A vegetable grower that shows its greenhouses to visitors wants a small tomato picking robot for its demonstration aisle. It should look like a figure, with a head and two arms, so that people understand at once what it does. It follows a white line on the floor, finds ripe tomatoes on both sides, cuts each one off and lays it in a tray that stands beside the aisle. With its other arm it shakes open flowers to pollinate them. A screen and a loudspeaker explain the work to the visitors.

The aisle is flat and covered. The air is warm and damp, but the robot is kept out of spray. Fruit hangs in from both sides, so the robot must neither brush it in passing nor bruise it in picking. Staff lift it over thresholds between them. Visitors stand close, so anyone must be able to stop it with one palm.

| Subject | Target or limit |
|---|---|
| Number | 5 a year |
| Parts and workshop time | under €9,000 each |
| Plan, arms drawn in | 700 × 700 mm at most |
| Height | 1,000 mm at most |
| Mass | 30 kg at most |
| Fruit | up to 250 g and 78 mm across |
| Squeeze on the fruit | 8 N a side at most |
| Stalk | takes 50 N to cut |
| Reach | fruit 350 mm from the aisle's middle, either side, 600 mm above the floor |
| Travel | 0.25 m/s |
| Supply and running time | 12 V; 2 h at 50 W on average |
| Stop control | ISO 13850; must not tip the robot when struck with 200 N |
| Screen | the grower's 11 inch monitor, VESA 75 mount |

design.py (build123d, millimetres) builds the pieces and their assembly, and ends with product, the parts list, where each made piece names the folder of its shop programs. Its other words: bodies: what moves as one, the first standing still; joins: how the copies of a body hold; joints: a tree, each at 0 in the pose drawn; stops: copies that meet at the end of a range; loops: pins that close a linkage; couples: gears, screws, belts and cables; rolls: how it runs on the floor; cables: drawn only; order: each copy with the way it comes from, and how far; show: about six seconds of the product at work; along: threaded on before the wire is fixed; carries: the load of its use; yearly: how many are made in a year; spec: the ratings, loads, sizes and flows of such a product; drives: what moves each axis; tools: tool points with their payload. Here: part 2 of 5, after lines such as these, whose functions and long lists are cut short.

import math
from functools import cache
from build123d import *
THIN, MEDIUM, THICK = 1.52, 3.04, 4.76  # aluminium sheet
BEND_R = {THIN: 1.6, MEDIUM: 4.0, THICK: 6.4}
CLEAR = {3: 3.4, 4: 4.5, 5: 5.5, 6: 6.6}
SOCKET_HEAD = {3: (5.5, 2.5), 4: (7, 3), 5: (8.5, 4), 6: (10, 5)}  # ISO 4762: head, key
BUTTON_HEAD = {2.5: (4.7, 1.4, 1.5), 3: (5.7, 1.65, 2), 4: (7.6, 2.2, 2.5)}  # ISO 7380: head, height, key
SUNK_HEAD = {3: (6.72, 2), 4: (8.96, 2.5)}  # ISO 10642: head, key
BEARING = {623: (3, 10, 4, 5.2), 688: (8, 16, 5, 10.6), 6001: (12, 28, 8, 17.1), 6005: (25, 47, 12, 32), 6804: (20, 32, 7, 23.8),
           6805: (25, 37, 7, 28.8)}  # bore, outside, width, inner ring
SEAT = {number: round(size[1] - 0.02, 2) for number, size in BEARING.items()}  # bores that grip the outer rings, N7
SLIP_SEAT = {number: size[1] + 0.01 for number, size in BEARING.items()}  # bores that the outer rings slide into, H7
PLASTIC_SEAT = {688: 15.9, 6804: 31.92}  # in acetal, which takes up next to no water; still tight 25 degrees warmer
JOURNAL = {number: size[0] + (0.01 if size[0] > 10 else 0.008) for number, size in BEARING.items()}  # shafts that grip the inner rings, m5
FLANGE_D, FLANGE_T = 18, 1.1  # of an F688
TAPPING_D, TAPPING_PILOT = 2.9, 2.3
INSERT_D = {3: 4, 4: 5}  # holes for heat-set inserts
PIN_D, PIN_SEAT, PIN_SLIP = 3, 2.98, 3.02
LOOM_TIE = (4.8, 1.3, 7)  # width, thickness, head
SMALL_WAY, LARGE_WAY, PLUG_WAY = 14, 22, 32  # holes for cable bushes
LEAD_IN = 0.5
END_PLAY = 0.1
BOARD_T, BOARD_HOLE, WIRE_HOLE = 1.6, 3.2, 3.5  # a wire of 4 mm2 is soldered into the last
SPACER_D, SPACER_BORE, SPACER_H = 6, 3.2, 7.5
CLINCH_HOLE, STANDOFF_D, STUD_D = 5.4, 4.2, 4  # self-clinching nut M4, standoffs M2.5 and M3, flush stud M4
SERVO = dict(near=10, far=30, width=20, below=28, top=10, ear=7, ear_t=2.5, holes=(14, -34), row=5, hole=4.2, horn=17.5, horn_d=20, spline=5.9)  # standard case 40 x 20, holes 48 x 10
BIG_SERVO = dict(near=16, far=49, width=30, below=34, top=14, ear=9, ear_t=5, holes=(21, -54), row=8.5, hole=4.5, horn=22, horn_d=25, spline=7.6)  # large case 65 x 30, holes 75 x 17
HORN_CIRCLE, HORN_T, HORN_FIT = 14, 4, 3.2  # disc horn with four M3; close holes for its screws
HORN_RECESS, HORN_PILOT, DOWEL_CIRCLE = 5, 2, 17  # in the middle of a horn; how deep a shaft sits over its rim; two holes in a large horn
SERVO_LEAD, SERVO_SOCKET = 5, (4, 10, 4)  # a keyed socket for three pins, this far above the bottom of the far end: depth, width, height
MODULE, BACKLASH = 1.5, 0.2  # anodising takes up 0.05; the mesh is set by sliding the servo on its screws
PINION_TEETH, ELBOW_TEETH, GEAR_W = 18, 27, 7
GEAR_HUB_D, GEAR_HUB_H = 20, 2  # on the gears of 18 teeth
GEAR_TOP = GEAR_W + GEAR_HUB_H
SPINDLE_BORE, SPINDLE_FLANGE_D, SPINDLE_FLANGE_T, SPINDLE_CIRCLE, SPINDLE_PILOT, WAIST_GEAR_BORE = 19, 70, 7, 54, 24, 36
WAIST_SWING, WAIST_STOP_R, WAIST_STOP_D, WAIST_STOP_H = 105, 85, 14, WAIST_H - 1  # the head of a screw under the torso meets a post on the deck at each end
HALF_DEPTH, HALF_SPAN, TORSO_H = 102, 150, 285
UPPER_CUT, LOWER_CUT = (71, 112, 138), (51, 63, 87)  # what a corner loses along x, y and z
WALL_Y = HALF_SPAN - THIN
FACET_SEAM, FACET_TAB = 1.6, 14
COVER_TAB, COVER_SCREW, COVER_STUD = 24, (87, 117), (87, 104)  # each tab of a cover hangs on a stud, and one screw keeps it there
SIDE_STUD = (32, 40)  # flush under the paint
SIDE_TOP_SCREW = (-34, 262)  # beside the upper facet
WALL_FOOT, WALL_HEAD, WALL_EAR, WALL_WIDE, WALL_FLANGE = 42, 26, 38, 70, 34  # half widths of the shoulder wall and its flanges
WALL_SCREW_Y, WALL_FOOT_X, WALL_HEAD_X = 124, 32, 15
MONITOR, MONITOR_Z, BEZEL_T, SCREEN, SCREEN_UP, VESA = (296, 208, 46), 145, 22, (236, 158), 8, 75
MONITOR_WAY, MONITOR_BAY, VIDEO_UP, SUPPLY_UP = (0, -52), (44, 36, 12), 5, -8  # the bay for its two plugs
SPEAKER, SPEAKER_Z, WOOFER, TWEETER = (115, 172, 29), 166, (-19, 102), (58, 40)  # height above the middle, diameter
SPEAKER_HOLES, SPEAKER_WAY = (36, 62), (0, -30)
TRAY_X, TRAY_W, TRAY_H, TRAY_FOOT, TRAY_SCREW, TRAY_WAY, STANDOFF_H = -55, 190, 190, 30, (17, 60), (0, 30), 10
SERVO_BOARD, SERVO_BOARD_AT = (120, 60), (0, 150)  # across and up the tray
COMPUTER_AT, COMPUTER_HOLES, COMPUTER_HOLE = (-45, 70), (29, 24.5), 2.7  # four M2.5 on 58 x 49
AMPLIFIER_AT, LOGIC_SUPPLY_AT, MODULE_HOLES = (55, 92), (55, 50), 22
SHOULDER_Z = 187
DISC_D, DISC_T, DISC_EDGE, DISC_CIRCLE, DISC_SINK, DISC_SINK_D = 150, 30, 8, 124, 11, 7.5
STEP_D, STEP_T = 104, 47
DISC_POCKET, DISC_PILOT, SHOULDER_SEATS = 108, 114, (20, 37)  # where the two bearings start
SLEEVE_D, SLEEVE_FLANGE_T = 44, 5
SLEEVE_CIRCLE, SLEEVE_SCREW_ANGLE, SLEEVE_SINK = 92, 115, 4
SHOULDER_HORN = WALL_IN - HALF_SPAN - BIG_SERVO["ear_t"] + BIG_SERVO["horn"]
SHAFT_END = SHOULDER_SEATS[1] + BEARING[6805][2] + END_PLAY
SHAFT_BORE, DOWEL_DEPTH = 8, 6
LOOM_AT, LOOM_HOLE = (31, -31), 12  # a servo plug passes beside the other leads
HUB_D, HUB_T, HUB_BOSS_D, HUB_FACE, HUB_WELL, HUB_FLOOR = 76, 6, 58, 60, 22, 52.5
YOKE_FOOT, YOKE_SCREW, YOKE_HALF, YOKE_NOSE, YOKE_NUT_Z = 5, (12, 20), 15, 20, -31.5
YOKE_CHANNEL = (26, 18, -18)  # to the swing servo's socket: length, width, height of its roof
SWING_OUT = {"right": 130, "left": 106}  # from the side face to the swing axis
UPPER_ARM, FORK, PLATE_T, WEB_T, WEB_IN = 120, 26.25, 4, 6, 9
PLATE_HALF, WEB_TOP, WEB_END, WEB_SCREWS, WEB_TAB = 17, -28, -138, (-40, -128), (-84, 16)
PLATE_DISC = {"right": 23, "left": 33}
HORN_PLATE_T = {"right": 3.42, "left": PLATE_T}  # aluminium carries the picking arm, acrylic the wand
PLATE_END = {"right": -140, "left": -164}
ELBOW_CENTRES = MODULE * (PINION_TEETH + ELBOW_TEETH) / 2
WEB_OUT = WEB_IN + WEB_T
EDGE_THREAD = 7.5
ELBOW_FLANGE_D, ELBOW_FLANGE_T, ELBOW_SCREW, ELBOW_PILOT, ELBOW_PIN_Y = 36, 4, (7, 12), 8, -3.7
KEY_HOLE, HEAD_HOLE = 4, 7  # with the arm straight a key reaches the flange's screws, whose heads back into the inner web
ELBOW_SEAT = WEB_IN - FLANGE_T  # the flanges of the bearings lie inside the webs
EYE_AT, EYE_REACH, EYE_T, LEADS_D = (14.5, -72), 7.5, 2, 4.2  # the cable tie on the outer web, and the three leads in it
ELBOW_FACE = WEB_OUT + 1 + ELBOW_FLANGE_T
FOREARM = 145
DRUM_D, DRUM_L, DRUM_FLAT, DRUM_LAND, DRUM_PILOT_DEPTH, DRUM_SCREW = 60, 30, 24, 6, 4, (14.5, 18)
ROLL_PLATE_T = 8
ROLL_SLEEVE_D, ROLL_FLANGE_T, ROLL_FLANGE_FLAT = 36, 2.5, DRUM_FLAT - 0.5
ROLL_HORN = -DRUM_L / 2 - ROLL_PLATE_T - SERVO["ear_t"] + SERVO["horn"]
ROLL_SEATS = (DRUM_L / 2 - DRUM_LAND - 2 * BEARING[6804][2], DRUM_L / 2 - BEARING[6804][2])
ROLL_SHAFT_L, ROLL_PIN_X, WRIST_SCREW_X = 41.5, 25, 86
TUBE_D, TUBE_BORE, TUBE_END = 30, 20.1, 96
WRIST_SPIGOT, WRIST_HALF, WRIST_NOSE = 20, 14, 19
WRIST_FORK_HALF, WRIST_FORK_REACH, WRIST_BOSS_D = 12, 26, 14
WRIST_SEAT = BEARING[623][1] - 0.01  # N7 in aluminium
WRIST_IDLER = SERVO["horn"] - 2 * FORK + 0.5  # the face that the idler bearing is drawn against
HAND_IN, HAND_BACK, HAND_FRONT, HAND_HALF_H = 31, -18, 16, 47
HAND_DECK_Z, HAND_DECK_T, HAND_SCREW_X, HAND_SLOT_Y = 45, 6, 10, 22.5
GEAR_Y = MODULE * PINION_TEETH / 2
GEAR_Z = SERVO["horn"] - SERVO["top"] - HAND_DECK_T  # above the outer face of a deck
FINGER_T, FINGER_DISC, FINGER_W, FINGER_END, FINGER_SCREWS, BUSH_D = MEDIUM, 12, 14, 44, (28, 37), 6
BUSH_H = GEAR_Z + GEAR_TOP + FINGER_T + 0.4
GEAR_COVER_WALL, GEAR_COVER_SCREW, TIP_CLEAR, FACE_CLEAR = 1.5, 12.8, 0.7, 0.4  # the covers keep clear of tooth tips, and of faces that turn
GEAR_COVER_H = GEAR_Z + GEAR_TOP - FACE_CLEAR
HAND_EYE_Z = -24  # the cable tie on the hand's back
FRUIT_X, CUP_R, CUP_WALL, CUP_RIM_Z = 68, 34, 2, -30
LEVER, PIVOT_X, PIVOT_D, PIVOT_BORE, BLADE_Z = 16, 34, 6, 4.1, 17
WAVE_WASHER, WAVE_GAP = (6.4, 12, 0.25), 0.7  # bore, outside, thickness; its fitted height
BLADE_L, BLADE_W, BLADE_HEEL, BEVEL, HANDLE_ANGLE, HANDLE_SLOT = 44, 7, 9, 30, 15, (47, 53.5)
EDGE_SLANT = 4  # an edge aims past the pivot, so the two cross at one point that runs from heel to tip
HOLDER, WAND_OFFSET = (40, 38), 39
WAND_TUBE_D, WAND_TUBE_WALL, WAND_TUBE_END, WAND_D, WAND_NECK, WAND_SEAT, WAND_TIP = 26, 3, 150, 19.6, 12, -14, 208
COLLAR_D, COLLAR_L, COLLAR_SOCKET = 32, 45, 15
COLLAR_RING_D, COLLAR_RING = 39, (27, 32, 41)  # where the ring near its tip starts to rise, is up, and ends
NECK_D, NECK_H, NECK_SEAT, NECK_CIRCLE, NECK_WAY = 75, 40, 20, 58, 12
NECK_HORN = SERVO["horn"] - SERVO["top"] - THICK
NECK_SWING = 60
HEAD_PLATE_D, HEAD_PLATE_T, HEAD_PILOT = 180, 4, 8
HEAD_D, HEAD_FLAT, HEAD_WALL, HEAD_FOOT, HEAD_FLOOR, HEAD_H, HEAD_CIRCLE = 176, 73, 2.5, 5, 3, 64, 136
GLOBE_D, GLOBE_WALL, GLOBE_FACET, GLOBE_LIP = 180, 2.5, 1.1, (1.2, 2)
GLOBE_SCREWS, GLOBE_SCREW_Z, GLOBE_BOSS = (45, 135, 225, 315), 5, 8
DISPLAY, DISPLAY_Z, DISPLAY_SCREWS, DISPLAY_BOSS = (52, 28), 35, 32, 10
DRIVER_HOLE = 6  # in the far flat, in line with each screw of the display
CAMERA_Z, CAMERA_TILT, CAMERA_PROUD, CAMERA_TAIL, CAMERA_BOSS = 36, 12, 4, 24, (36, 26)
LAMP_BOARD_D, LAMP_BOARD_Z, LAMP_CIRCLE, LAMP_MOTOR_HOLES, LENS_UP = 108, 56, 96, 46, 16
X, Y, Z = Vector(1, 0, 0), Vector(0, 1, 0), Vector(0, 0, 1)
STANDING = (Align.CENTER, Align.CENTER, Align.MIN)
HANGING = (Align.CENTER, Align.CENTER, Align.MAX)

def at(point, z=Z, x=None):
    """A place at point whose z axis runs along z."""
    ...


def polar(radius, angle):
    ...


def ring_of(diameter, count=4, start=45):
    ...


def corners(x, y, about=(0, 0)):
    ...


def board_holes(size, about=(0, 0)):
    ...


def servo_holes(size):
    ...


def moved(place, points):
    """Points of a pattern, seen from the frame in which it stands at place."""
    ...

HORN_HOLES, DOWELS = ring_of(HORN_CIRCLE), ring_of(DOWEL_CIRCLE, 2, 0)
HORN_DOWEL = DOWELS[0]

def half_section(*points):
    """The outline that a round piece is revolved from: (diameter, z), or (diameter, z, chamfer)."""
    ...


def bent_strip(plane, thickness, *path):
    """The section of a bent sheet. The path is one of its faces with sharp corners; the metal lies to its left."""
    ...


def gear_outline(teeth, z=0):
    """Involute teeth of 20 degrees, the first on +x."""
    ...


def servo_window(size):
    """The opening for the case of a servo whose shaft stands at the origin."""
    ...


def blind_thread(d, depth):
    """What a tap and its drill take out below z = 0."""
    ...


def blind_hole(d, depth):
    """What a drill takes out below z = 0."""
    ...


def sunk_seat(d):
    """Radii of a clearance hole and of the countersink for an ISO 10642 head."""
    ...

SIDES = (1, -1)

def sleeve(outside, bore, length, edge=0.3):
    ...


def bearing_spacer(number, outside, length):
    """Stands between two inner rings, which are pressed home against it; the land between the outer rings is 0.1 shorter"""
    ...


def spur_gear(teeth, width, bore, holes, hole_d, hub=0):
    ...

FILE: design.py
# ======== Torso
WALL_FOOT_HOLES = corners(WALL_FOOT_X, WALL_SCREW_Y)
WALL_HEAD_HOLES = corners(WALL_HEAD_X, WALL_SCREW_Y)
TRAY_HOLES = [(TRAY_X - TRAY_SCREW[0], side * TRAY_SCREW[1]) for side in SIDES]
DISC_HOLES = ring_of(DISC_CIRCLE, start=0)
SHOULDER_SERVO_AT = Rot(0, 0, 90)
NECK_WAY_AT = (0, NECK_CIRCLE / 2)
SIDE_STUDS = [(side * SIDE_STUD[0], SIDE_STUD[1]) for side in SIDES]
COVER_SCREWS, COVER_STUDS = ([(side * x, z) for side in SIDES] for x, z in (COVER_SCREW, COVER_STUD))
COMPUTER_STANDOFFS = corners(*COMPUTER_HOLES, COMPUTER_AT)
TRAY_STANDOFFS = board_holes(SERVO_BOARD, SERVO_BOARD_AT) + [(x + side * MODULE_HOLES, y) for x, y in (AMPLIFIER_AT, LOGIC_SUPPLY_AT)
    for side in SIDES]


def torso_face(half, axis):
    """An upright face of the torso, half wide along x (axis 0) or y (axis 1)."""
    right = [(half - LOWER_CUT[axis], 0), (half, LOWER_CUT[2]), (half, TORSO_H - UPPER_CUT[2]), (half - UPPER_CUT[axis], TORSO_H)]
    return right + [(-u, v) for u, v in right[::-1]]


def torso_plan(cut):
    """Floor or roof: it lies inside the covers, the side panels and the facets."""
    with BuildSketch() as plan:
        right = [(HALF_DEPTH - cut[0], -HALF_SPAN), (HALF_DEPTH, cut[1] - HALF_SPAN), (HALF_DEPTH, HALF_SPAN - cut[1]),
                 (HALF_DEPTH - cut[0], HALF_SPAN)]
        Polygon(*right, *[(-x, y) for x, y in right[::-1]], align=None)
        offset(amount=-THIN - 0.4, kind=Kind.INTERSECTION)
    return plan.sketch


def make_floor():
    with BuildPart() as floor:
        extrude(torso_plan(LOWER_CUT), THICK, dir=Z)
        Hole(SPINDLE_PILOT / 2 + 0.15)
        for d, places in ((CLEAR[5], ring_of(SPINDLE_CIRCLE, start=0)), (4, WALL_FOOT_HOLES + TRAY_HOLES), (6, [(WAIST_STOP_R, 0)])):
            with Locations(places):
                Hole(d / 2)
    return floor.part


def make_roof():
    with BuildPart() as roof:
        extrude(torso_plan(UPPER_CUT), THICK, dir=-Z)
        Hole(SERVO["horn_d"] / 2 + 0.5)
        for d, places in ((SMALL_WAY, [NECK_WAY_AT]), (CLEAR[4], ring_of(NECK_CIRCLE)), (3, servo_holes(SERVO))):
            with Locations(places):
                Hole(d / 2)
        with Locations(WALL_HEAD_HOLES):
            CounterSinkHole(*sunk_seat(4), counter_sink_angle=90)
    return roof.part


def make_shoulder_wall():
    """Joins floor and roof and carries the shoulder; y up, z outward from its outer face"""
    low, high = THICK, TORSO_H - THICK
    right = [(WALL_FOOT, low), (WALL_FOOT, 110), (WALL_WIDE, SHOULDER_Z - 22), (WALL_WIDE, SHOULDER_Z + 10), (WALL_EAR, high - 14),
             (WALL_HEAD, high - 12), (WALL_HEAD, high)]
    with BuildPart() as wall:
        extrude(bent_strip(Plane.YZ, THICK, (high, -WALL_FLANGE), (high, 0), (low, 0), (low, -WALL_FLANGE)), WALL_WIDE, both=True)
        with BuildSketch():
            Polygon(*right, *[(-x, y) for x, y in right[::-1]], align=None)
        extrude(amount=-WALL_FLANGE, mode=Mode.INTERSECT)
        servo = Pos(0, SHOULDER_Z) * SHOULDER_SERVO_AT
        extrude(servo * servo_window(BIG_SERVO), -THICK, mode=Mode.SUBTRACT)
        with Locations(moved(servo, servo_holes(BIG_SERVO)) + moved(Pos(0, SHOULDER_Z), DISC_HOLES)):
            Hole(2, 5)
        with Locations(SIDE_STUDS):
            Hole(CLEAR[4] / 2, 5)
        with Locations(SIDE_TOP_SCREW):
            Hole(1.5, 5)
        with Locations((LOOM_AT[0], SHOULDER_Z + LOOM_AT[1])):
            Hole(SMALL_WAY / 2, 5)
        with Locations([at((side * WALL_FOOT_X, low, WALL_SCREW_Y - WALL_Y), Y) for side in SIDES]):
            Hole(CLEAR[4] / 2, 5)
        with Locations([at((side * WALL_HEAD_X, high, WALL_SCREW_Y - WALL_Y), Y) for side in SIDES]):
            Hole(2, 5)
    return wall.part


def make_side_panel():
    with BuildPart() as panel:
        with BuildSketch():
            Polygon(*torso_face(HALF_DEPTH, 0), align=None)
            with Locations((0, SHOULDER_Z)):
                Circle(DISC_PILOT / 2 + 0.2, mode=Mode.SUBTRACT)
        extrude(amount=THIN)
        with Locations(moved(Pos(0, SHOULDER_Z), DISC_HOLES) + COVER_SCREWS):
            Hole(CLEAR[4] / 2)
        with Locations(SIDE_STUDS + COVER_STUDS):
            Hole(STUD_D / 2)
        with Locations(SIDE_TOP_SCREW):
            Hole(CLEAR[3] / 2)
    return panel.part


def torso_cover(holes, way, way_d):
    """Front or back of the torso, with a tab behind each side panel that hooks down over a stud; y up, z outward from its outer face."""
    low, high = LOWER_CUT[2] + 1, TORSO_H - UPPER_CUT[2] - 1
    with BuildPart() as cover:
        with BuildSketch():
            Polygon(*torso_face(HALF_SPAN, 1), align=None)
            Rectangle(2 * (WALL_Y - THIN - BEND_R[THIN]), 2 * TORSO_H, mode=Mode.INTERSECT)
        extrude(amount=-THIN)
        extrude(bent_strip(Plane.XZ.offset(-low), THIN, (WALL_Y, -COVER_TAB), (WALL_Y, 0), (-WALL_Y, 0), (-WALL_Y, -COVER_TAB)), high - low, dir=Y)
        with Locations(at((0, COVER_SCREW[1], COVER_SCREW[0] - HALF_DEPTH), X)):
            Hole(CLINCH_HOLE / 2)
        with BuildSketch(Plane.YZ):
            with Locations((COVER_STUD[1], COVER_STUD[0] - HALF_DEPTH)):
                SlotCenterPoint(polar(COVER_TAB / 2, 225), (0, 0), CLEAR[4])
        extrude(amount=HALF_SPAN, both=True, mode=Mode.SUBTRACT)
        with Locations(holes):
            Hole(CLEAR[4] / 2)
        with Locations(way):
            Hole(way_d / 2)
    return cover.part


def make_front_cover():
    return torso_cover(corners(*SPEAKER_HOLES, (0, SPEAKER_Z)), (SPEAKER_WAY[0], SPEAKER_Z + SPEAKER_WAY[1]), 16)


def make_back_cover():
    return torso_cover(corners(VESA / 2, VESA / 2, (0, MONITOR_Z)), (MONITOR_WAY[0], MONITOR_Z + MONITOR_WAY[1]), PLUG_WAY)


def facet_frame(upper, side):
    """The plane of a corner facet at the front, and its three corners in that plane; x runs along the cover."""
    (dx, dy, dz), z, way = (UPPER_CUT, TORSO_H, -1) if upper else (LOWER_CUT, 0, 1)
    a, b, c = Vector(HALF_DEPTH, side * (HALF_SPAN - dy), z), Vector(HALF_DEPTH, side * HALF_SPAN, z + way * dz), Vector(HALF_DEPTH - dx,
        side * HALF_SPAN, z)
    if (b - a).cross(c - a).X < 0:
        a, b = b, a
    plane = Plane(a, x_dir=b - a, z_dir=(b - a).cross(c - a))
    return plane, [plane.to_local_coords(p) for p in (a, b, c)]


def facet(upper, side):
    """Closes a cut corner of the torso; its tab is bonded behind the cover."""
    plane, points = facet_frame(upper, side)
    fold = math.acos(plane.z_dir.X)
    heel = THIN / math.sin(fold)
    flat = heel + (BEND_R[THIN] + THIN) * math.tan(fold / 2)
    with BuildPart() as corner:
        with BuildSketch() as outline:
            Polygon(*[(p.X, p.Y) for p in points], align=None)
            offset(amount=-FACET_SEAM, kind=Kind.INTERSECTION)
            split(bisect_by=Plane.XZ.offset(-flat), keep=Keep.BOTTOM)
        extrude(amount=-THIN, dir=Z)
        start, end = sorted(v.X for v in outline.vertices().group_by(Axis.Y)[0])
        tip = (heel - FACET_TAB * math.cos(fold), -FACET_TAB * math.sin(fold))
        extrude(bent_strip(Plane.YZ.offset(start + 6), THIN, (flat + 1, 0), (heel, 0), tip), end - start - 12, dir=X)
    return corner.part


def make_upper_left_facet():
    return facet(True, 1)


def make_upper_right_facet():
    return facet(True, -1)


def make_lower_left_facet():
    return facet(False, 1)


def make_lower_right_facet():
    return facet(False, -1)


def make_board_tray():
    """y up from the floor of the torso, z ahead from the face that carries the boards"""
    with BuildPart() as tray:
        extrude(bent_strip(Plane.YZ, MEDIUM, (TRAY_H, 0), (0, 0), (0, -TRAY_FOOT)), TRAY_W / 2, both=True)
        with Locations(TRAY_STANDOFFS + COMPUTER_STANDOFFS):
            Hole(STANDOFF_D / 2, 5)
        with Locations(TRAY_WAY):
            Hole(LARGE_WAY / 2, 5)
        with Locations([at((side * TRAY_SCREW[1], 0, -TRAY_SCREW[0]), Y) for side in SIDES]):
            Hole(CLEAR[4] / 2, 5)
    return tray.part


# ======== Shoulder
YOKE_HOLES = corners(*YOKE_SCREW)
SLEEVE_HOLES = ring_of(SLEEVE_CIRCLE, 3, SLEEVE_SCREW_ANGLE)


def make_shoulder_housing():
    """The cream disc; three screws draw the flange of the bearing sleeve against the floor of its pocket."""
    floor = SHOULDER_SEATS[0]
    with BuildPart() as housing:
        revolve(half_section((DISC_POCKET, -1.2), (DISC_PILOT, -1.2, LEAD_IN), (DISC_PILOT, 0), (DISC_D, 0, LEAD_IN), (DISC_D, DISC_T),
                             (STEP_D, DISC_T), (STEP_D, STEP_T, 2), (SLEEVE_D, STEP_T, LEAD_IN), (SLEEVE_D, floor, LEAD_IN), (DISC_POCKET, floor)),
                Axis.Z)
        fillet(housing.edges().filter_by_position(Axis.Z, DISC_T, DISC_T).sort_by(SortBy.LENGTH)[-1], DISC_EDGE)
        for places, face, sink in ((DISC_HOLES, DISC_T, DISC_SINK), (SLEEVE_HOLES, STEP_T, SLEEVE_SINK)):
            with Locations([(x, y, face) for x, y in places]):
                CounterBoreHole(CLEAR[4] / 2, DISC_SINK_D / 2, sink)
        with Locations(LOOM_AT):
            Hole(LOOM_HOLE / 2)
    return housing.part


def bearing_sleeve(number, seats, outside, end, flange_d, back, face):
    """Seats two bearings in metal, since nylon swells in damp air; one slides in on each side of a land. The flange lies between back and face."""
    bore, way, land = SLIP_SEAT[number], BEARING[number][1] - 4, (seats[0] + BEARING[number][2], seats[1] - END_PLAY)
    with BuildPart() as body:
        revolve(half_section((bore + 0.6, back, LEAD_IN), (flange_d, back, LEAD_IN), (flange_d, face, LEAD_IN), (outside - 0.05, face),
                             (outside - 0.05, end, LEAD_IN), (bore, end, LEAD_IN), (bore, land[1]), (way, land[1]), (way, land[0]), (bore, land[0]),
                             (bore, seats[0]), (bore + 0.6, seats[0] - 1)), Axis.Z)
    return body.part


def make_shoulder_sleeve():
    """Its land lies between the two 6805 of the shaft"""
    face = SHOULDER_SEATS[0]
    with BuildPart() as body:
        add(bearing_sleeve(6805, SHOULDER_SEATS, SLEEVE_D, STEP_T, STEP_D, face - SLEEVE_FLANGE_T, face))
        with Locations(SLEEVE_HOLES):
            Hole(2)
        with Locations(LOOM_AT):
            Hole(SMALL_WAY / 2)
    return body.part


def horn_shaft(size, face, collar, *steps):
    """A shaft that sits over the rim of a servo's horn, which four screws draw against its face. The horn has no screw in its middle and
    slides on its spline, and the servo's ears are tightened last, so the shaft's own bearings place both."""
    rim, mouth = size["horn_d"] + 0.05, face - HORN_PILOT
    with BuildPart() as shaft:
        revolve(half_section((SHAFT_BORE, face), (rim, face), (rim, mouth, LEAD_IN), (collar, mouth, 0.3), *steps, (SHAFT_BORE, steps[-1][1], 0.3)),
                Axis.Z)
        with Locations(HORN_HOLES):
            Hole(CLEAR[3] / 2, 100)
    return shaft.part


def make_shoulder_shaft():
    """The horn's rim centres it and one dowel keys it there; two dowels pass the torque on to the hub."""
    journal, collar = JOURNAL[6805], 28.5
    with BuildPart() as shaft:
        add(horn_shaft(BIG_SERVO, SHOULDER_HORN, collar, (collar, SHOULDER_SEATS[0]), (journal, SHOULDER_SEATS[0]), (journal, SHAFT_END, LEAD_IN)))
        with Locations([at((x, y, SHAFT_END), Z) for x, y in DOWELS] + [at((*HORN_DOWEL, SHOULDER_HORN), -Z)]):
            Hole(PIN_SEAT / 2, DOWEL_DEPTH)
            add(blind_hole(PIN_D - 0.2, DOWEL_DEPTH + 0.5), mode=Mode.SUBTRACT)
    return shaft.part


def make_shoulder_spacer():
    return bearing_spacer(6805, 28.5, SHOULDER_SEATS[1] - SHOULDER_SEATS[0] - BEARING[6805][2])


def make_shoulder_hub():
    back, pilot = STEP_T + 1, SHAFT_BORE - 0.1
    with BuildPart() as hub:
        revolve(half_section((0, SHAFT_END - 4), (pilot, SHAFT_END - 4, LEAD_IN), (pilot, SHAFT_END), (28.5, SHAFT_END), (28.5, back),
                             (HUB_D, back, LEAD_IN), (HUB_D, back + HUB_T, 1), (HUB_BOSS_D, back + HUB_T),
                             (HUB_BOSS_D, HUB_FACE, LEAD_IN), (HUB_WELL, HUB_FACE, LEAD_IN), (HUB_WELL, HUB_FLOOR), (0, HUB_FLOOR)), Axis.Z)
        with Locations(DOWELS):
            Hole(PIN_SLIP / 2, HUB_FACE)
        with Locations(HORN_HOLES):
            Hole(CLEAR[3] / 2, HUB_FACE)
        with Locations([(x, y, HUB_FACE) for x, y in YOKE_HOLES]):
            add(blind_thread(3, 8), mode=Mode.SUBTRACT)
    return hub.part


def idler_nut_room():
    """Under a servo's pocket, in line with its shaft: holds the nut of the idler screw."""
    with BuildPart() as room:
        with BuildSketch(Plane.XY.offset(YOKE_NUT_Z)):
            RegularPolygon(2.9, 6, major_radius=False)
        extrude(amount=4)
        with Locations((0, 0, YOKE_NUT_Z)):
            Cylinder(1.55, 5, align=HANGING)
    return room.part


def yoke(side):
    """Holds the swing servo. Origin under the servo's ears, z along its shaft, -x toward the hub."""
    reach, back = SWING_OUT[side] - HUB_FACE, SERVO["horn"] - 2 * FORK
    floor, hub = -SERVO["below"] - 0.4, at((-reach, 0, SERVO["horn"] - FORK), X, Z)
    with BuildPart() as body:
        with BuildSketch() as outline:
            with Locations((-reach, 0)):
                Rectangle(reach + YOKE_NOSE, 2 * YOKE_HALF, align=(Align.MIN, Align.CENTER))
            fillet(outline.vertices().group_by(Axis.X)[-1], 10)
        extrude(amount=back + 1)
        fillet(body.edges().group_by(Axis.Z)[0].sort_by(Axis.X)[1:], 3)
        with Locations((0, 0, back)):
            Cylinder(2.5, 1, align=STANDING)
        with Locations(hub):
            Cylinder(HUB_BOSS_D / 2, YOKE_FOOT, align=STANDING)
            Cylinder(HUB_WELL / 2 - 0.15, 2, align=HANGING)
            with Locations(YOKE_HOLES):
                Hole(CLEAR[3] / 2, YOKE_FOOT)
        extrude(servo_window(SERVO), floor, mode=Mode.SUBTRACT)
        # The servo goes in bare, and is plugged along a channel that is open on the idler's side.
        with Locations((-SERVO["far"], 0, YOKE_CHANNEL[2])):
            Box(*YOKE_CHANNEL[:2], HUB_BOSS_D / 2, align=(Align.MAX, Align.CENTER, Align.MAX), mode=Mode.SUBTRACT)
        with Locations(servo_holes(SERVO)):
            Hole(TAPPING_PILOT / 2, 9)
        add(idler_nut_room(), mode=Mode.SUBTRACT)
    return body.part


def make_right_yoke():
    return yoke("right")


def make_left_yoke():
    return yoke("left")


# ======== Upper arm
PINION_AT = (0, ELBOW_CENTRES - UPPER_ARM)
ELBOW_SERVO_AT = Pos(*PINION_AT) * Rot(0, 0, -90)
WEB_MID = WEB_IN + WEB_T / 2
WEB_SCREW_HOLES = [(side * WEB_MID, y) for side in SIDES for y in WEB_SCREWS]
ELBOW_HOLES, KEY_HOLES = corners(*ELBOW_SCREW), corners(*ELBOW_SCREW[::-1], (0, -UPPER_ARM))
EYE_HOLES = [(side * EYE_AT[0], EYE_AT[1]) for side in SIDES]  # the right arm uses one, the left arm the other


def arm_plate(side, holes, d, thickness=PLATE_T):
    """A side of the upper arm, notched for the tabs of the webs."""
    with BuildPart() as plate:
        with BuildSketch() as outline:
            Rectangle(2 * PLATE_HALF, -PLATE_END[side], align=(Align.CENTER, Align.MAX))
            fillet(outline.vertices().group_by(Axis.Y)[0], 8 if side == "right" else PLATE_HALF - 2)
            Circle(PLATE_DISC[side])
            fillet(outline.vertices().filter_by_position(Axis.Y, -PLATE_DISC[side], -1), 20)
            with Locations([(way * (WEB_IN + 9.9), WEB_TAB[0]) for way in SIDES]):
                Rectangle(20, WEB_TAB[1] + 0.2, mode=Mode.SUBTRACT)
        extrude(amount=thickness)
        with Locations(WEB_SCREW_HOLES):
            Hole(CLEAR[3] / 2)
        with Locations(holes):
            Hole(d / 2)
    return plate.part


def make_right_horn_plate():
    return arm_plate("right", HORN_HOLES, HORN_FIT, HORN_PLATE_T["right"])


def make_right_idler_plate():
    return arm_plate("right", [(0, 0)], SEAT[623])


def make_left_horn_plate():
    return arm_plate("left", HORN_HOLES, HORN_FIT)


def make_left_idler_plate():
    return arm_plate("left", [(0, 0)], SEAT[623])


def arm_web(key_d):
    """A wall between the arm plates, with the seat of an elbow bearing."""
    with BuildPart() as web:
        with BuildSketch():
            with Locations((0, WEB_TOP)):
                Rectangle(2 * FORK, WEB_TOP - WEB_END, align=(Align.CENTER, Align.MAX))
            with Locations((0, WEB_TAB[0])):
                Rectangle(2 * (FORK + PLATE_T), WEB_TAB[1])
        extrude(amount=WEB_T)
        with Locations((0, -UPPER_ARM)):
            Hole(PLASTIC_SEAT[688] / 2)
        with Locations(KEY_HOLES):
            Hole(key_d / 2)
        with Locations([at((side * FORK, y, WEB_T / 2), X * side) for side in SIDES for y in WEB_SCREWS]):
            add(blind_thread(3, EDGE_THREAD), mode=Mode.SUBTRACT)
    return web.part


def make_outer_web():
    with BuildPart() as web:
        add(arm_web(KEY_HOLE))
        extrude(ELBOW_SERVO_AT * servo_window(SERVO), WEB_T, mode=Mode.SUBTRACT)
        with Locations(moved(ELBOW_SERVO_AT, servo_holes(SERVO)) + EYE_HOLES):
            Hole(1.5)
    return web.part


def make_inner_web():
    with BuildPart() as web:
        add(arm_web(HEAD_HOLE))
        with Locations(PINION_AT):
            Hole(11)
    return web.part


def make_pinion():
    return spur_gear(PINION_TEETH, GEAR_W, BUSH_D, HORN_HOLES, HORN_FIT, GEAR_HUB_H)


def make_elbow_gear():
    """Its hub is pinned to the elbow shaft, and its two noses hold that between the bearings."""
    bore, nose = JOURNAL[688] + 0.03, ELBOW_SEAT - END_PLAY
    with BuildPart() as gear:
        extrude(gear_outline(ELBOW_TEETH), GEAR_W, dir=Z)
        Cylinder(8, nose - 0.6, align=HANGING)
        Cylinder(5.25, 2 * nose)
        Hole(bore / 2)
        with Locations(ELBOW_HOLES):
            Hole(KEY_HOLE / 2)
        with Locations(at((0, 0, ELBOW_PIN_Y), Y)):
            Hole(PIN_D / 2, 10)
    return gear.part


def make_elbow_shaft():
    """z from the middle of the upper arm toward the forearm."""
    journal, flange, pilot = JOURNAL[688], ELBOW_FACE - ELBOW_FLANGE_T, ELBOW_PILOT - 0.1
    shoulder = ELBOW_SEAT + BEARING[688][2]
    with BuildPart() as shaft:
        revolve(half_section((0, -WEB_OUT), (journal, -WEB_OUT, LEAD_IN), (journal, shoulder), (10.5, shoulder), (10.5, flange),
                             (ELBOW_FLANGE_D, flange, 0.3), (ELBOW_FLANGE_D, ELBOW_FACE, 0.3),
                             (pilot, ELBOW_FACE), (pilot, ELBOW_FACE + 3, LEAD_IN), (0, ELBOW_FACE + 3)), Axis.Z)
        with Locations([at((x, y, flange), -Z) for x, y in ELBOW_HOLES]):
            CounterSinkHole(*sunk_seat(3), depth=5, counter_sink_angle=90)
        with Locations(at((0, 0, ELBOW_PIN_Y), Y)):
            Hole(PIN_SEAT / 2)
    return shaft.part


# ======== Forearm: z along it
DRUM_HOLES = corners(*DRUM_SCREW)
ROLL_SERVO_AT = Rot(0, 0, 90)


def make_roll_drum():
    """The cream drum at the elbow; its flat, toward -x, sits on the elbow shaft."""
    back, end = ROLL_FLANGE_T - DRUM_L / 2, DRUM_L / 2
    with BuildPart() as drum:
        revolve(half_section((ROLL_SLEEVE_D, back, LEAD_IN), (DRUM_D, back, LEAD_IN), (DRUM_D, end, 3), (ROLL_SLEEVE_D, end, LEAD_IN)), Axis.Z)
        split(bisect_by=Plane.YZ.offset(-DRUM_FLAT))
        with Locations(at((-DRUM_FLAT, 0, 0), -X, Z)):
            Hole(ELBOW_PILOT / 2, DRUM_PILOT_DEPTH)
            with Locations(ELBOW_HOLES):
                add(blind_hole(INSERT_D[3], 7), mode=Mode.SUBTRACT)
        with Locations([at((x, y, back), -Z) for x, y in DRUM_HOLES]):
            add(blind_hole(INSERT_D[3], 7), mode=Mode.SUBTRACT)
    return drum.part


def make_roll_sleeve():
    """Its flange is screwed between roll plate and drum; its land lies between the two 6804 of the shaft"""
    end = DRUM_L / 2
    with BuildPart() as body:
        add(bearing_sleeve(6804, ROLL_SEATS, ROLL_SLEEVE_D, end, DRUM_D, -end, ROLL_FLANGE_T - end))
        split(bisect_by=Plane.YZ.offset(-ROLL_FLANGE_FLAT))
        with Locations(DRUM_HOLES):
            Hole(CLEAR[3] / 2)
    return body.part


def make_roll_plate():
    """Carries the roll servo behind the drum."""
    with BuildPart() as plate:
        with BuildSketch():
            with Locations((0, -9)):
                RectangleRounded(40, 66, 6)
        extrude(amount=ROLL_PLATE_T)
        extrude(ROLL_SERVO_AT * servo_window(SERVO), ROLL_PLATE_T, mode=Mode.SUBTRACT)
        with Locations(moved(ROLL_SERVO_AT, servo_holes(SERVO))):
            Hole(1.5)
        with Locations(DRUM_HOLES):
            Hole(CLEAR[3] / 2)
    return plate.part


def make_roll_shaft():
    journal, collar = JOURNAL[6804], 23.5
    with BuildPart() as shaft:
        add(horn_shaft(SERVO, ROLL_HORN, collar, (collar, ROLL_SEATS[0]), (journal, ROLL_SEATS[0]), (journal, ROLL_HORN + ROLL_SHAFT_L, 0.3)))
        with Locations(at((0, 0, ROLL_PIN_X), Y)):
            Hole(PIN_SEAT / 2)
    return shaft.part


def make_roll_spacer():
    return bearing_spacer(6804, 23.5, DRUM_LAND)


def make_forearm_tube():
    start, shoulder = DRUM_L / 2 + END_PLAY, DRUM_L / 2 + 1
    with BuildPart() as tube:
        revolve(half_section((TUBE_BORE, start), (23.5, start), (23.5, shoulder), (TUBE_D, shoulder, LEAD_IN), (TUBE_D, TUBE_END, LEAD_IN),
                             (TUBE_BORE, TUBE_END, LEAD_IN)), Axis.Z)
        with Locations([at((0, 0, z), Y) for z in (ROLL_PIN_X, WRIST_SCREW_X)]):
            Hole(PIN_D / 2 + 0.05)
    return tube.part


def make_wrist_housing():
    """Holds the wrist servo. Origin under the servo's ears, z along its shaft, -x toward the elbow."""
    tube_end, back = TUBE_END - FOREARM, -SERVO["below"] - 2.4
    with BuildPart() as housing:
        with BuildSketch(Plane.XZ) as outline:
            Polygon((tube_end + 2, 0), (tube_end + 2, -8), (-SERVO["far"] - 4, back), (SERVO["near"] + 3, back), (WRIST_NOSE, 0), align=None)
            fillet(outline.vertices().group_by(Axis.Y)[0], 4)
        extrude(amount=WRIST_HALF, both=True)
        fillet([e for face in housing.faces().filter_by(Axis.Y) for e in face.edges() if e.center().Z < -1], 2.5)
        with Locations(at((tube_end, 0, 0), X)):
            Cylinder(TUBE_D / 2, 7, align=STANDING)
            Cylinder(TUBE_BORE / 2 - 0.15, WRIST_SPIGOT, align=HANGING)
        chamfer(housing.edges().sort_by(Axis.X)[0], 1)
        with Locations((0, 0, WRIST_IDLER)):
            Cylinder(2.5, 1, align=STANDING)
        with Locations((0, 0, WRIST_IDLER + 1)):
            Cylinder(WRIST_BOSS_D / 2, 4, align=STANDING)
        extrude(servo_window(SERVO), back + 2, mode=Mode.SUBTRACT)
        add(idler_nut_room(), mode=Mode.SUBTRACT)
        with Locations(servo_holes(SERVO)):
            Hole(TAPPING_PILOT / 2, 9)
        with Locations((-SERVO["far"] - 8, 0, SERVO_LEAD - SERVO["below"])):
            Box(16, SERVO_SOCKET[1] + 4, SERVO_SOCKET[2] + 4, mode=Mode.SUBTRACT)  # the servo goes in bare, and is plugged through this window
        with Locations(at((WRIST_SCREW_X - FOREARM, 0, 0), Y)):
            Hole(TAPPING_PILOT / 2)
    return housing.part


def make_wrist_fork():
    """Carries the hand on both sides of the wrist: one leg on the servo's horn, the other on a 623 behind the housing"""
    horn, back, half = SERVO["horn"], SERVO["horn"] - 2 * FORK, WRIST_FORK_HALF
    with BuildPart() as fork:
        extrude(bent_strip(Plane.XZ, MEDIUM, (-half, horn), (WRIST_FORK_REACH, horn), (WRIST_FORK_REACH, back), (-half, back)), half, both=True)
        fillet(fork.edges().filter_by(Axis.Z).group_by(Axis.X)[0], half - 2)
        with Locations([(x, y, horn + MEDIUM) for x, y in HORN_HOLES]):
            Hole(HORN_FIT / 2, MEDIUM)
        with Locations((0, 0, back)):
            Hole(WRIST_SEAT / 2, MEDIUM)
    return fork.part


# ======== Hand
HAND_SERVO_AT = Pos(0, GEAR_Y) * Rot(0, 0, 90)
GEAR_COVER_HOLES = [(side * GEAR_COVER_SCREW, 0) for side in SIDES]
HAND_EYE_AT = at((HAND_BACK, -HAND_SLOT_Y, HAND_EYE_Z), -X, Z)


def make_hand_frame():
    """A channel that opens toward the fruit; its right wall is screwed to the wrist fork and the horn under it."""
    side = HAND_IN + THIN
    with BuildPart() as frame:
        extrude(bent_strip(Plane.XY, THIN, (HAND_FRONT, side), (HAND_BACK, side), (HAND_BACK, -side), (HAND_FRONT, -side)), HAND_HALF_H, both=True)
        with BuildSketch(Plane.YZ):
            with Locations([(way * HAND_SLOT_Y, 0) for way in SIDES]):
                SlotOverall(26, 6, rotation=90)
            with Locations((0, 33)):
                SlotOverall(34, 5)
        extrude(amount=HAND_BACK, mode=Mode.SUBTRACT)
        with Locations([at((x, -side, z), Y) for x, z in HORN_HOLES]):
            Hole(HORN_FIT / 2, 3)
        with Locations([at((x, side, z), Y) for x, z in HORN_HOLES]):
            Hole(3.25, 3)  # lets a driver through to the horn screws
        with Locations([at((x, 0, z), Y) for x, z in corners(HAND_SCREW_X, HAND_DECK_Z - HAND_DECK_T / 2)]):
            Hole(CLEAR[3] / 2)
        with Locations(HAND_EYE_AT):
            Hole(CLEAR[3] / 2, 3)
    return frame.part


def make_cup_deck():
    """Closes the hand frame; a servo hangs behind it, and two gears turn on its outer face at z = 0."""
    back = HAND_BACK + THIN + 0.2
    with BuildPart() as deck:
        with BuildSketch() as outline:
            with Locations((back, 0)):
                Rectangle(HAND_FRONT - back, 2 * HAND_IN, align=(Align.MIN, Align.CENTER))
            fillet(outline.vertices(), 2)
        extrude(amount=-HAND_DECK_T)
        with Locations((0, GEAR_Y)):
            Hole(SERVO["horn_d"] / 2 + 0.5)
        with Locations(moved(HAND_SERVO_AT, servo_holes(SERVO)) + [(0, -GEAR_Y)] + GEAR_COVER_HOLES):
            Hole(1.5)
        with Locations([at((x, y, -HAND_DECK_T / 2), Y * y) for x, y in corners(HAND_SCREW_X, HAND_IN)]):
            add(blind_thread(3, 7.5), mode=Mode.SUBTRACT)
    return deck.part


def make_scissor_deck():
    """The cup deck with a nose for the pivot of the scissors."""
    with BuildPart() as deck:
        add(make_cup_deck())
        with BuildSketch():
            Polygon((HAND_FRONT, -20), (PIVOT_X, -8), (PIVOT_X, 8), (HAND_FRONT, 20), align=None)
            with Locations((PIVOT_X, 0)):
                Circle(8)
        extrude(amount=-HAND_DECK_T)
        with Locations((PIVOT_X, 0)):
            Hole(CLEAR[4] / 2)
    return deck.part


def make_idler_gear():
    return spur_gear(PINION_TEETH, GEAR_W, BUSH_D, HORN_HOLES, 3, GEAR_HUB_H)

def make_gear_cover():
    """Shuts the two gears of a deck in with their grease; only their hubs come through. Its back half stands over the rim of the hand frame."""
    room, rim = GEAR_Y + MODULE + TIP_CLEAR, HAND_HALF_H - HAND_DECK_Z + 0.3
    with BuildPart() as cover:
        with BuildSketch():
            SlotCenterToCenter(2 * GEAR_Y, 2 * (room + GEAR_COVER_WALL), rotation=90)
        extrude(amount=GEAR_COVER_H)
        chamfer(cover.edges().group_by(Axis.Z)[-1], LEAD_IN)
        Box(-HAND_BACK, 2 * HAND_IN, rim, align=(Align.MAX, Align.CENTER, Align.MIN), mode=Mode.SUBTRACT)
        with Locations(HAND_SERVO_AT * Pos(SERVO["holes"][0], 0)):
            Box(8, 2 * SERVO["row"] + 8, 1, align=STANDING, mode=Mode.SUBTRACT)  # over the tips of the servo's screws
        with Locations(GEAR_COVER_HOLES):
            Cylinder(2.8, rim, align=STANDING)
            Hole(CLEAR[3] / 2)
        with Locations([(0, side * GEAR_Y) for side in SIDES]):
            Cylinder(room, GEAR_Z + GEAR_W + FACE_CLEAR, align=STANDING, mode=Mode.SUBTRACT)
            Hole(GEAR_HUB_D / 2 + FACE_CLEAR)
    return cover.part


def make_idler_bush():
    with BuildPart() as bush:
        revolve(half_section((SPACER_BORE, 0), (12, 0, 0.2), (12, GEAR_Z, 0.2), (BUSH_D - 0.1, GEAR_Z), (BUSH_D - 0.1, BUSH_H, 0.3),
                             (SPACER_BORE, BUSH_H)), Axis.Z)
    return bush.part


def gear_arm(reach, width, holes, d):
    """A flat arm along x that is screwed onto a gear of the hand."""
    with BuildPart() as arm:
        with BuildSketch() as outline:
            Circle(FINGER_DISC)
            SlotCenterPoint((reach / 2, 0), (reach, 0), width)
        extrude(amount=FINGER_T)
        Hole(BUSH_D / 2 + 0.15)
        with Locations(HORN_HOLES):
            Hole(HORN_FIT / 2)
        with Locations([(x, 0) for x in holes]):
            Hole(d / 2)
    return arm.part


def make_finger():
    return gear_arm(FINGER_END - FINGER_W / 2, FINGER_W, FINGER_SCREWS, CLEAR[3])


def make_scissor_lever():
    return gear_arm(LEVER, 12, [LEVER], PIN_SEAT)


def make_left_cup():
    """A quarter of a hollow ball with rounded edges, on a lug. Origin on the pivot of its finger, z as in the hand."""
    seat, middle = -HAND_DECK_Z - GEAR_Z - GEAR_TOP, (FRUIT_X, -GEAR_Y, CUP_RIM_Z)
    with BuildPart() as cup:
        with Locations(middle):
            Sphere(CUP_R, rotation=(0, 0, -90))
        with BuildSketch(Plane.XY.offset(seat)):
            SlotCenterPoint(((FINGER_SCREWS[0] + FRUIT_X - 18) / 2, 0), (FINGER_SCREWS[0], 0), 12)
        extrude(amount=8)
        with Locations(middle):
            Sphere(CUP_R - CUP_WALL, rotation=(0, 0, -90), mode=Mode.SUBTRACT)
        split(bisect_by=Plane.XY.offset(CUP_RIM_Z), keep=Keep.BOTTOM)
        split(bisect_by=Plane.XZ.offset(GEAR_Y - 0.25), keep=Keep.BOTTOM)
        fillet(cup.faces().sort_by(Axis.Z)[-1].edges() + cup.faces().sort_by(Axis.Y)[0].edges(), 0.4 * CUP_WALL)
        with Locations([(x, 0, seat) for x in FINGER_SCREWS]):
            Hole(TAPPING_PILOT / 2, 8)
    return cup.part


def make_right_cup():
    with BuildPart() as cup:
        add(mirror(make_left_cup(), Plane.XZ, mode=Mode.PRIVATE))
    return cup.part


def make_pivot_post():
    journal, top = PIVOT_D - 0.1, BLADE_Z + 2 * THIN + WAVE_GAP
    with BuildPart() as post:
        revolve(half_section((PIVOT_BORE, 0), (12, 0, 0.3), (12, BLADE_Z, 0.3), (journal, BLADE_Z), (journal, top), (PIVOT_BORE, top)), Axis.Z)
    return post.part


def on_edge(x):
    """The point of a blade's edge that lies x ahead of the pivot."""
    return x, (x - BLADE_L) * math.tan(math.radians(EDGE_SLANT))


def make_blade():
    """Half of the scissors: the edge runs on the underside to the tip on +x, and the handle has a slot for the pin of its lever."""
    with BuildPart() as blade:
        with BuildSketch():
            with BuildLine():
                Polyline((0, BLADE_W), on_edge(0), (BLADE_L, 0), (BLADE_L, 2.8))
                TangentArc((0, BLADE_W), (BLADE_L, 2.8), tangent=(1, 0))
            make_face()
            Circle(BLADE_W)
            with Locations(Rot(0, 0, 180 + HANDLE_ANGLE)):
                SlotCenterPoint((HANDLE_SLOT[1] / 2, 0), (HANDLE_SLOT[1], 0), 8)
                SlotCenterPoint((sum(HANDLE_SLOT) / 2, 0), (HANDLE_SLOT[1], 0), PIN_D + 0.3, mode=Mode.SUBTRACT)
            Circle(PIVOT_D / 2, mode=Mode.SUBTRACT)
        extrude(amount=THIN)
        with BuildSketch(Plane(on_edge(BLADE_HEEL), x_dir=polar(1, 90 + EDGE_SLANT), z_dir=polar(1, EDGE_SLANT))):
            Polygon((0, 0), (THIN / math.tan(math.radians(BEVEL)), THIN), (0, THIN), align=None)
        extrude(amount=BLADE_L, mode=Mode.SUBTRACT)
    return blade.part


# ======== Wand: z along it
HOLDER_SCREW_AT = at((0, HOLDER[1] / 2, 6), Y)
COLLAR_SCREW_AT = at((0, COLLAR_D / 2, COLLAR_SOCKET + 9), Y)


def make_wand_holder():
    """Its face toward -x sits on the left elbow shaft; a set screw holds the tube, and the wand's plug passes its floor."""
    length, height = HOLDER
    face = ELBOW_FACE - WAND_OFFSET
    with BuildPart() as holder:
        with BuildSketch(Plane.XY.offset(-length / 2)):
            Circle(height / 2)
            Rectangle(-face, height, align=(Align.MAX, Align.CENTER))
        extrude(amount=length)
        chamfer(holder.faces().filter_by(Axis.Z).edges(), 1.5)
        socket = WAND_TUBE_D + 0.3
        revolve(half_section((0, -length / 2), (LOOM_HOLE, -length / 2), (LOOM_HOLE, WAND_SEAT), (socket, WAND_SEAT), (socket, length / 2 - 1),
                             (socket + 2, length / 2), (0, length / 2)), Axis.Z, mode=Mode.SUBTRACT)
        with Locations(at((face, 0, 0), -X, Z)):
            Hole(ELBOW_PILOT / 2 + 0.1, 3.5)
            with Locations(ELBOW_HOLES):
                Hole(INSERT_D[3] / 2, 8)
        with Locations(HOLDER_SCREW_AT):
            Hole(INSERT_D[4] / 2, 10)
    return holder.part


def make_wand_tube():
    with BuildPart() as tube:
        Cylinder(WAND_TUBE_D / 2, WAND_TUBE_END - WAND_SEAT, align=STANDING)
        Hole(WAND_TUBE_D / 2 - WAND_TUBE_WALL)
    return tube.part


def make_wand_collar():
    """Caps the tube and keeps the wand in it."""
    with BuildPart() as collar:
        revolve(half_section((WAND_TUBE_D + 0.1, 0, LEAD_IN), (COLLAR_D, 0, LEAD_IN), (COLLAR_D, COLLAR_RING[0]),
                             (COLLAR_RING_D, COLLAR_RING[1]), (COLLAR_RING_D, COLLAR_RING[2]), (22, COLLAR_L),
                             (WAND_NECK + 0.2, COLLAR_L), (WAND_NECK + 0.2, COLLAR_SOCKET), (WAND_TUBE_D + 0.1, COLLAR_SOCKET)), Axis.Z)
        with Locations(COLLAR_SCREW_AT):
            Hole(2, COLLAR_D / 2)
    return collar.part


# ======== Neck and head
CAMERA_AT = Pos(HEAD_D / 2 + CAMERA_PROUD, 0, CAMERA_Z) * Rot(0, CAMERA_TILT, 0) * at((0, 0, 0), X, Y)
DISPLAY_AT = at((0, -HEAD_FLAT, DISPLAY_Z), -Y, X)
CAMERA_SCREW_AT = at((0, CAMERA_BOSS[0] / 2, 5 - CAMERA_BOSS[1]), Y)
LAMP_HOLES = ring_of(LAMP_CIRCLE, 3, 60)
LAMP_MOTOR_SCREWS = ring_of(LAMP_MOTOR_HOLES, 2, 0)
GLOBE_SCREWS_AT = [Rot(0, 0, angle) * at((GLOBE_D / 2, 0, HEAD_H + GLOBE_SCREW_Z), X) for angle in GLOBE_SCREWS]


def make_neck():
    bore, top = PLASTIC_SEAT[6804], NECK_H - 0.6
    mouth = NECK_SEAT + 2 * BEARING[6804][2]
    with BuildPart() as neck:
        revolve(half_section((28, 0), (NECK_D, 0, LEAD_IN), (NECK_D, top, LEAD_IN), (42, top), (42, mouth), (bore, mouth, LEAD_IN),
                             (bore, NECK_SEAT), (28, NECK_SEAT)), Axis.Z)
        with Locations(NECK_WAY_AT):
            Hole(NECK_WAY / 2)
        with Locations([at(p, -Z) for p in ring_of(NECK_CIRCLE)]):
            add(blind_thread(4, 13), mode=Mode.SUBTRACT)
    return neck.part


def make_neck_spindle():
    """A spigot at each end centres the servo's horn and the head plate."""
    journal, shoulder = JOURNAL[6804], NECK_SEAT + 2 * BEARING[6804][2]
    lower, upper, foot, top = HORN_RECESS - 0.05, HEAD_PILOT - 0.2, NECK_HORN - 1.5, NECK_H + HEAD_PLATE_T - 1
    with BuildPart() as spindle:
        revolve(half_section((0, foot), (lower, foot, 0.3), (lower, NECK_HORN), (journal, NECK_HORN, 0.3), (journal, shoulder), (23.5, shoulder),
                             (23.5, shoulder + 2), (40, shoulder + 2, LEAD_IN), (40, NECK_H, LEAD_IN), (upper, NECK_H), (upper, top, LEAD_IN),
                             (0, top)), Axis.Z)
        with Locations(HORN_HOLES):
            Hole(CLEAR[3] / 2, 100)
    return spindle.part


def make_head_plate():
    """The cables of the head pass the curved slot wherever it looks."""
    with BuildPart() as plate:
        with BuildSketch():
            Circle(HEAD_PLATE_D / 2)
            with BuildLine(mode=Mode.PRIVATE) as path:
                CenterArc((0, 0), NECK_CIRCLE / 2, 90 - NECK_SWING, 2 * NECK_SWING)
            SlotArc(path.edge(), NECK_WAY + 2, mode=Mode.SUBTRACT)
        extrude(amount=HEAD_PLATE_T)
        Hole(HEAD_PILOT / 2)
        with Locations(HORN_HOLES + ring_of(HEAD_CIRCLE)):
            Hole(CLEAR[3] / 2)
    return plate.part


def make_head_housing():
    """A drum with two flats on four feet; z from the head plate."""
    floor, rim = HEAD_FOOT + HEAD_FLOOR, HEAD_H - 4
    upstand = GLOBE_D / 2 - GLOBE_WALL - 0.3
    with BuildPart() as housing:
        with BuildSketch(Plane.XY.offset(HEAD_FOOT)):
            Circle(HEAD_D / 2)
            Rectangle(HEAD_D, 2 * HEAD_FLAT, mode=Mode.INTERSECT)
        extrude(amount=rim - HEAD_FOOT)
        with Locations((0, 0, rim)):
            Cylinder(GLOBE_D / 2, HEAD_H - rim, align=STANDING)
        with Locations([(0, side * HEAD_FLAT, rim) for side in SIDES]):
            Box(84, 10, 3, align=HANGING)  # brow over each flat
        with Locations((0, 1.5 - HEAD_FLAT)):
            Box(86, 3, HEAD_FOOT, align=STANDING)  # the display's face runs down to the plate
        with Locations(ring_of(HEAD_CIRCLE)):
            Cylinder(7, HEAD_FOOT, align=STANDING)
        with BuildSketch(Plane.XY.offset(floor)):
            Circle(HEAD_D / 2 - HEAD_WALL)
            Rectangle(HEAD_D, 2 * (HEAD_FLAT - HEAD_WALL), mode=Mode.INTERSECT)
        extrude(amount=HEAD_H, mode=Mode.SUBTRACT)
        with BuildSketch(Plane.XY.offset(HEAD_H)):
            Circle(upstand)
            Circle(upstand - 5, mode=Mode.SUBTRACT)
        extrude(amount=2 * GLOBE_SCREW_Z)
        chamfer(housing.edges().group_by(Axis.Z)[-1].sort_by(SortBy.LENGTH)[-1], 1)
        with Locations([place * Pos(0, 0, upstand - GLOBE_D / 2 - GLOBE_BOSS) for place in GLOBE_SCREWS_AT]):
            Cylinder(4, GLOBE_BOSS - 2, align=STANDING)
        with Locations([(x, y, floor) for x, y in LAMP_HOLES]):
            Cone(6, 4, LAMP_BOARD_Z - floor, align=STANDING)
        with Locations(CAMERA_AT):
            Cylinder(CAMERA_BOSS[0] / 2, CAMERA_BOSS[1], align=HANGING)
            Hole(CAMERA_TAIL / 2 + 0.15, CAMERA_BOSS[1])
            with Locations(CAMERA_SCREW_AT):
                Hole(INSERT_D[4] / 2, 10)
        with Locations(DISPLAY_AT):
            with Locations([(side * DISPLAY_SCREWS, 0, -1) for side in SIDES]):
                Cylinder(4, DISPLAY_BOSS - 1, align=HANGING)
            with Locations([(side * DISPLAY_SCREWS, 0, -DISPLAY_BOSS) for side in SIDES]):
                Hole(INSERT_D[3] / 2, DISPLAY_BOSS - 2.5)
            Box(DISPLAY[0] + 0.5, DISPLAY[1] + 0.5, 10, mode=Mode.SUBTRACT)
            with Locations([(side * DISPLAY_SCREWS, 0, -2 * HEAD_FLAT) for side in SIDES]):
                Hole(DRIVER_HOLE / 2, HEAD_WALL + 1)
        Hole(38, floor)
        with Locations(ring_of(HEAD_CIRCLE)):
            Hole(INSERT_D[3] / 2, floor)
        with Locations([(x, y, LAMP_BOARD_Z) for x, y in LAMP_HOLES]):
            Hole(TAPPING_PILOT / 2, 10)
        with Locations(GLOBE_SCREWS_AT):
            Hole(TAPPING_PILOT / 2, GLOBE_BOSS + 4)
    return housing.part


def make_lamp_board():
    with BuildPart() as board:
        Cylinder(LAMP_BOARD_D / 2, BOARD_T, align=STANDING)
        Hole(4)
        with Locations(LAMP_HOLES + LAMP_MOTOR_SCREWS):
            Hole(BOARD_HOLE / 2)
    return board.part


# ======== Bought parts
def screw(d, length, head, key, socket):
    """head: the outline above the shank; socket: the heights between which the key goes in."""
    with BuildPart() as body:
        revolve(half_section((0, -length), (d, -length, 0.1 * d), *head), Axis.Z)
        with BuildSketch(Plane.XY.offset(socket[0])):
            RegularPolygon(key / 2, 6, major_radius=False)
        extrude(amount=socket[1] - socket[0], mode=Mode.SUBTRACT)
    return body.part


@cache
def make_socket_screw(d, length):
    head, key = SOCKET_HEAD[d]
    return screw(d, length, [(d, 0), (head, 0), (head, d, 0.1 * d), (0, d)], key, (0.45 * d, d))


@cache
def make_button_screw(d, length):
    head, height, key = BUTTON_HEAD[d]
    return screw(d, length, [(d, 0), (head, 0), (head, 0.15 * height), (0.85 * head, 0.6 * height), (0.5 * head, height), (0, height)], key,
                 (0.4 * height, height))


@cache
def make_sunk_screw(d, length):
    head, key = SUNK_HEAD[d]
    return screw(d, length, [(d, (d - head) / 2), (head, 0), (0, 0)], key, (-0.45 * d, 0))


@cache
def make_set_screw(d, length):
    return screw(d, length, [(d, 0), (0, 0)], d / 2, (-0.5 * d, 0))


@cache
def make_tapping_screw(length):
    with BuildPart() as body:
        revolve(half_section((0, -length), (0.6, -length), (TAPPING_D, 2.3 - length), (TAPPING_D, 0), (5.5, 0), (5.5, 1.4), (3.6, 2.4), (0, 2.4)),
                Axis.Z)
        with Locations((0, 0, 2.4)):
            Box(3, 0.7, 2.4, mode=Mode.SUBTRACT)
            Box(0.7, 3, 2.4, mode=Mode.SUBTRACT)
    return body.part


@cache
def make_nut(d, flats, height, collar=0):
    with BuildPart() as nut:
        with BuildSketch():
            RegularPolygon(flats / 2, 6, major_radius=False)
        extrude(amount=height)
        if collar:
            Cylinder(0.45 * flats, height + collar, align=STANDING)
        Hole(d / 2)
    return nut.part


@cache
def make_ring(bore, outside, height):
    with BuildPart() as ring:
        Cylinder(outside / 2, height, align=STANDING)
        Hole(bore / 2)
    return ring.part


def make_inner_ring(number):
    bore, _, width, ring = BEARING[number]
    with BuildPart() as inner:
        revolve(half_section((bore, 0, 0.2), (ring, 0), (ring, width), (bore, width, 0.2)), Axis.Z)
    return inner.part


@cache
def make_outer_ring(number):
    _, outside, width, ring = BEARING[number]
    return sleeve(outside, ring + 0.4, width)


def make_flanged_ring():
    """The outer ring of an F688, with its flange on z = 0."""
    _, outside, width, ring = BEARING[688]
    with BuildPart() as outer:
        revolve(half_section((ring + 0.4, 0), (FLANGE_D, 0), (FLANGE_D, FLANGE_T), (outside, FLANGE_T), (outside, width, 0.3), (ring + 0.4, width)),
                Axis.Z)
    return outer.part


def make_stud(length):
    """Clinches flush into the sheet; its ribbed head and the groove that takes the metal are left off"""
    with BuildPart() as stud:
        revolve(half_section((0, 0), (STUD_D, 0), (STUD_D, length, 0.45), (0, length)), Axis.Z)
    return stud.part


def make_loom_tie(bundle):
    """Drawn tight round a loom inside the torso, once its leads are plugged; its head does not pass the bush."""
    width, thickness, head = LOOM_TIE
    with BuildPart() as tie:
        add(make_ring(bundle, bundle + 2 * thickness, width))
        with Locations((bundle / 2 + thickness / 2, 0)):
            Box(head, head, width, align=(Align.MIN, Align.CENTER, Align.MIN))
    return tie.part
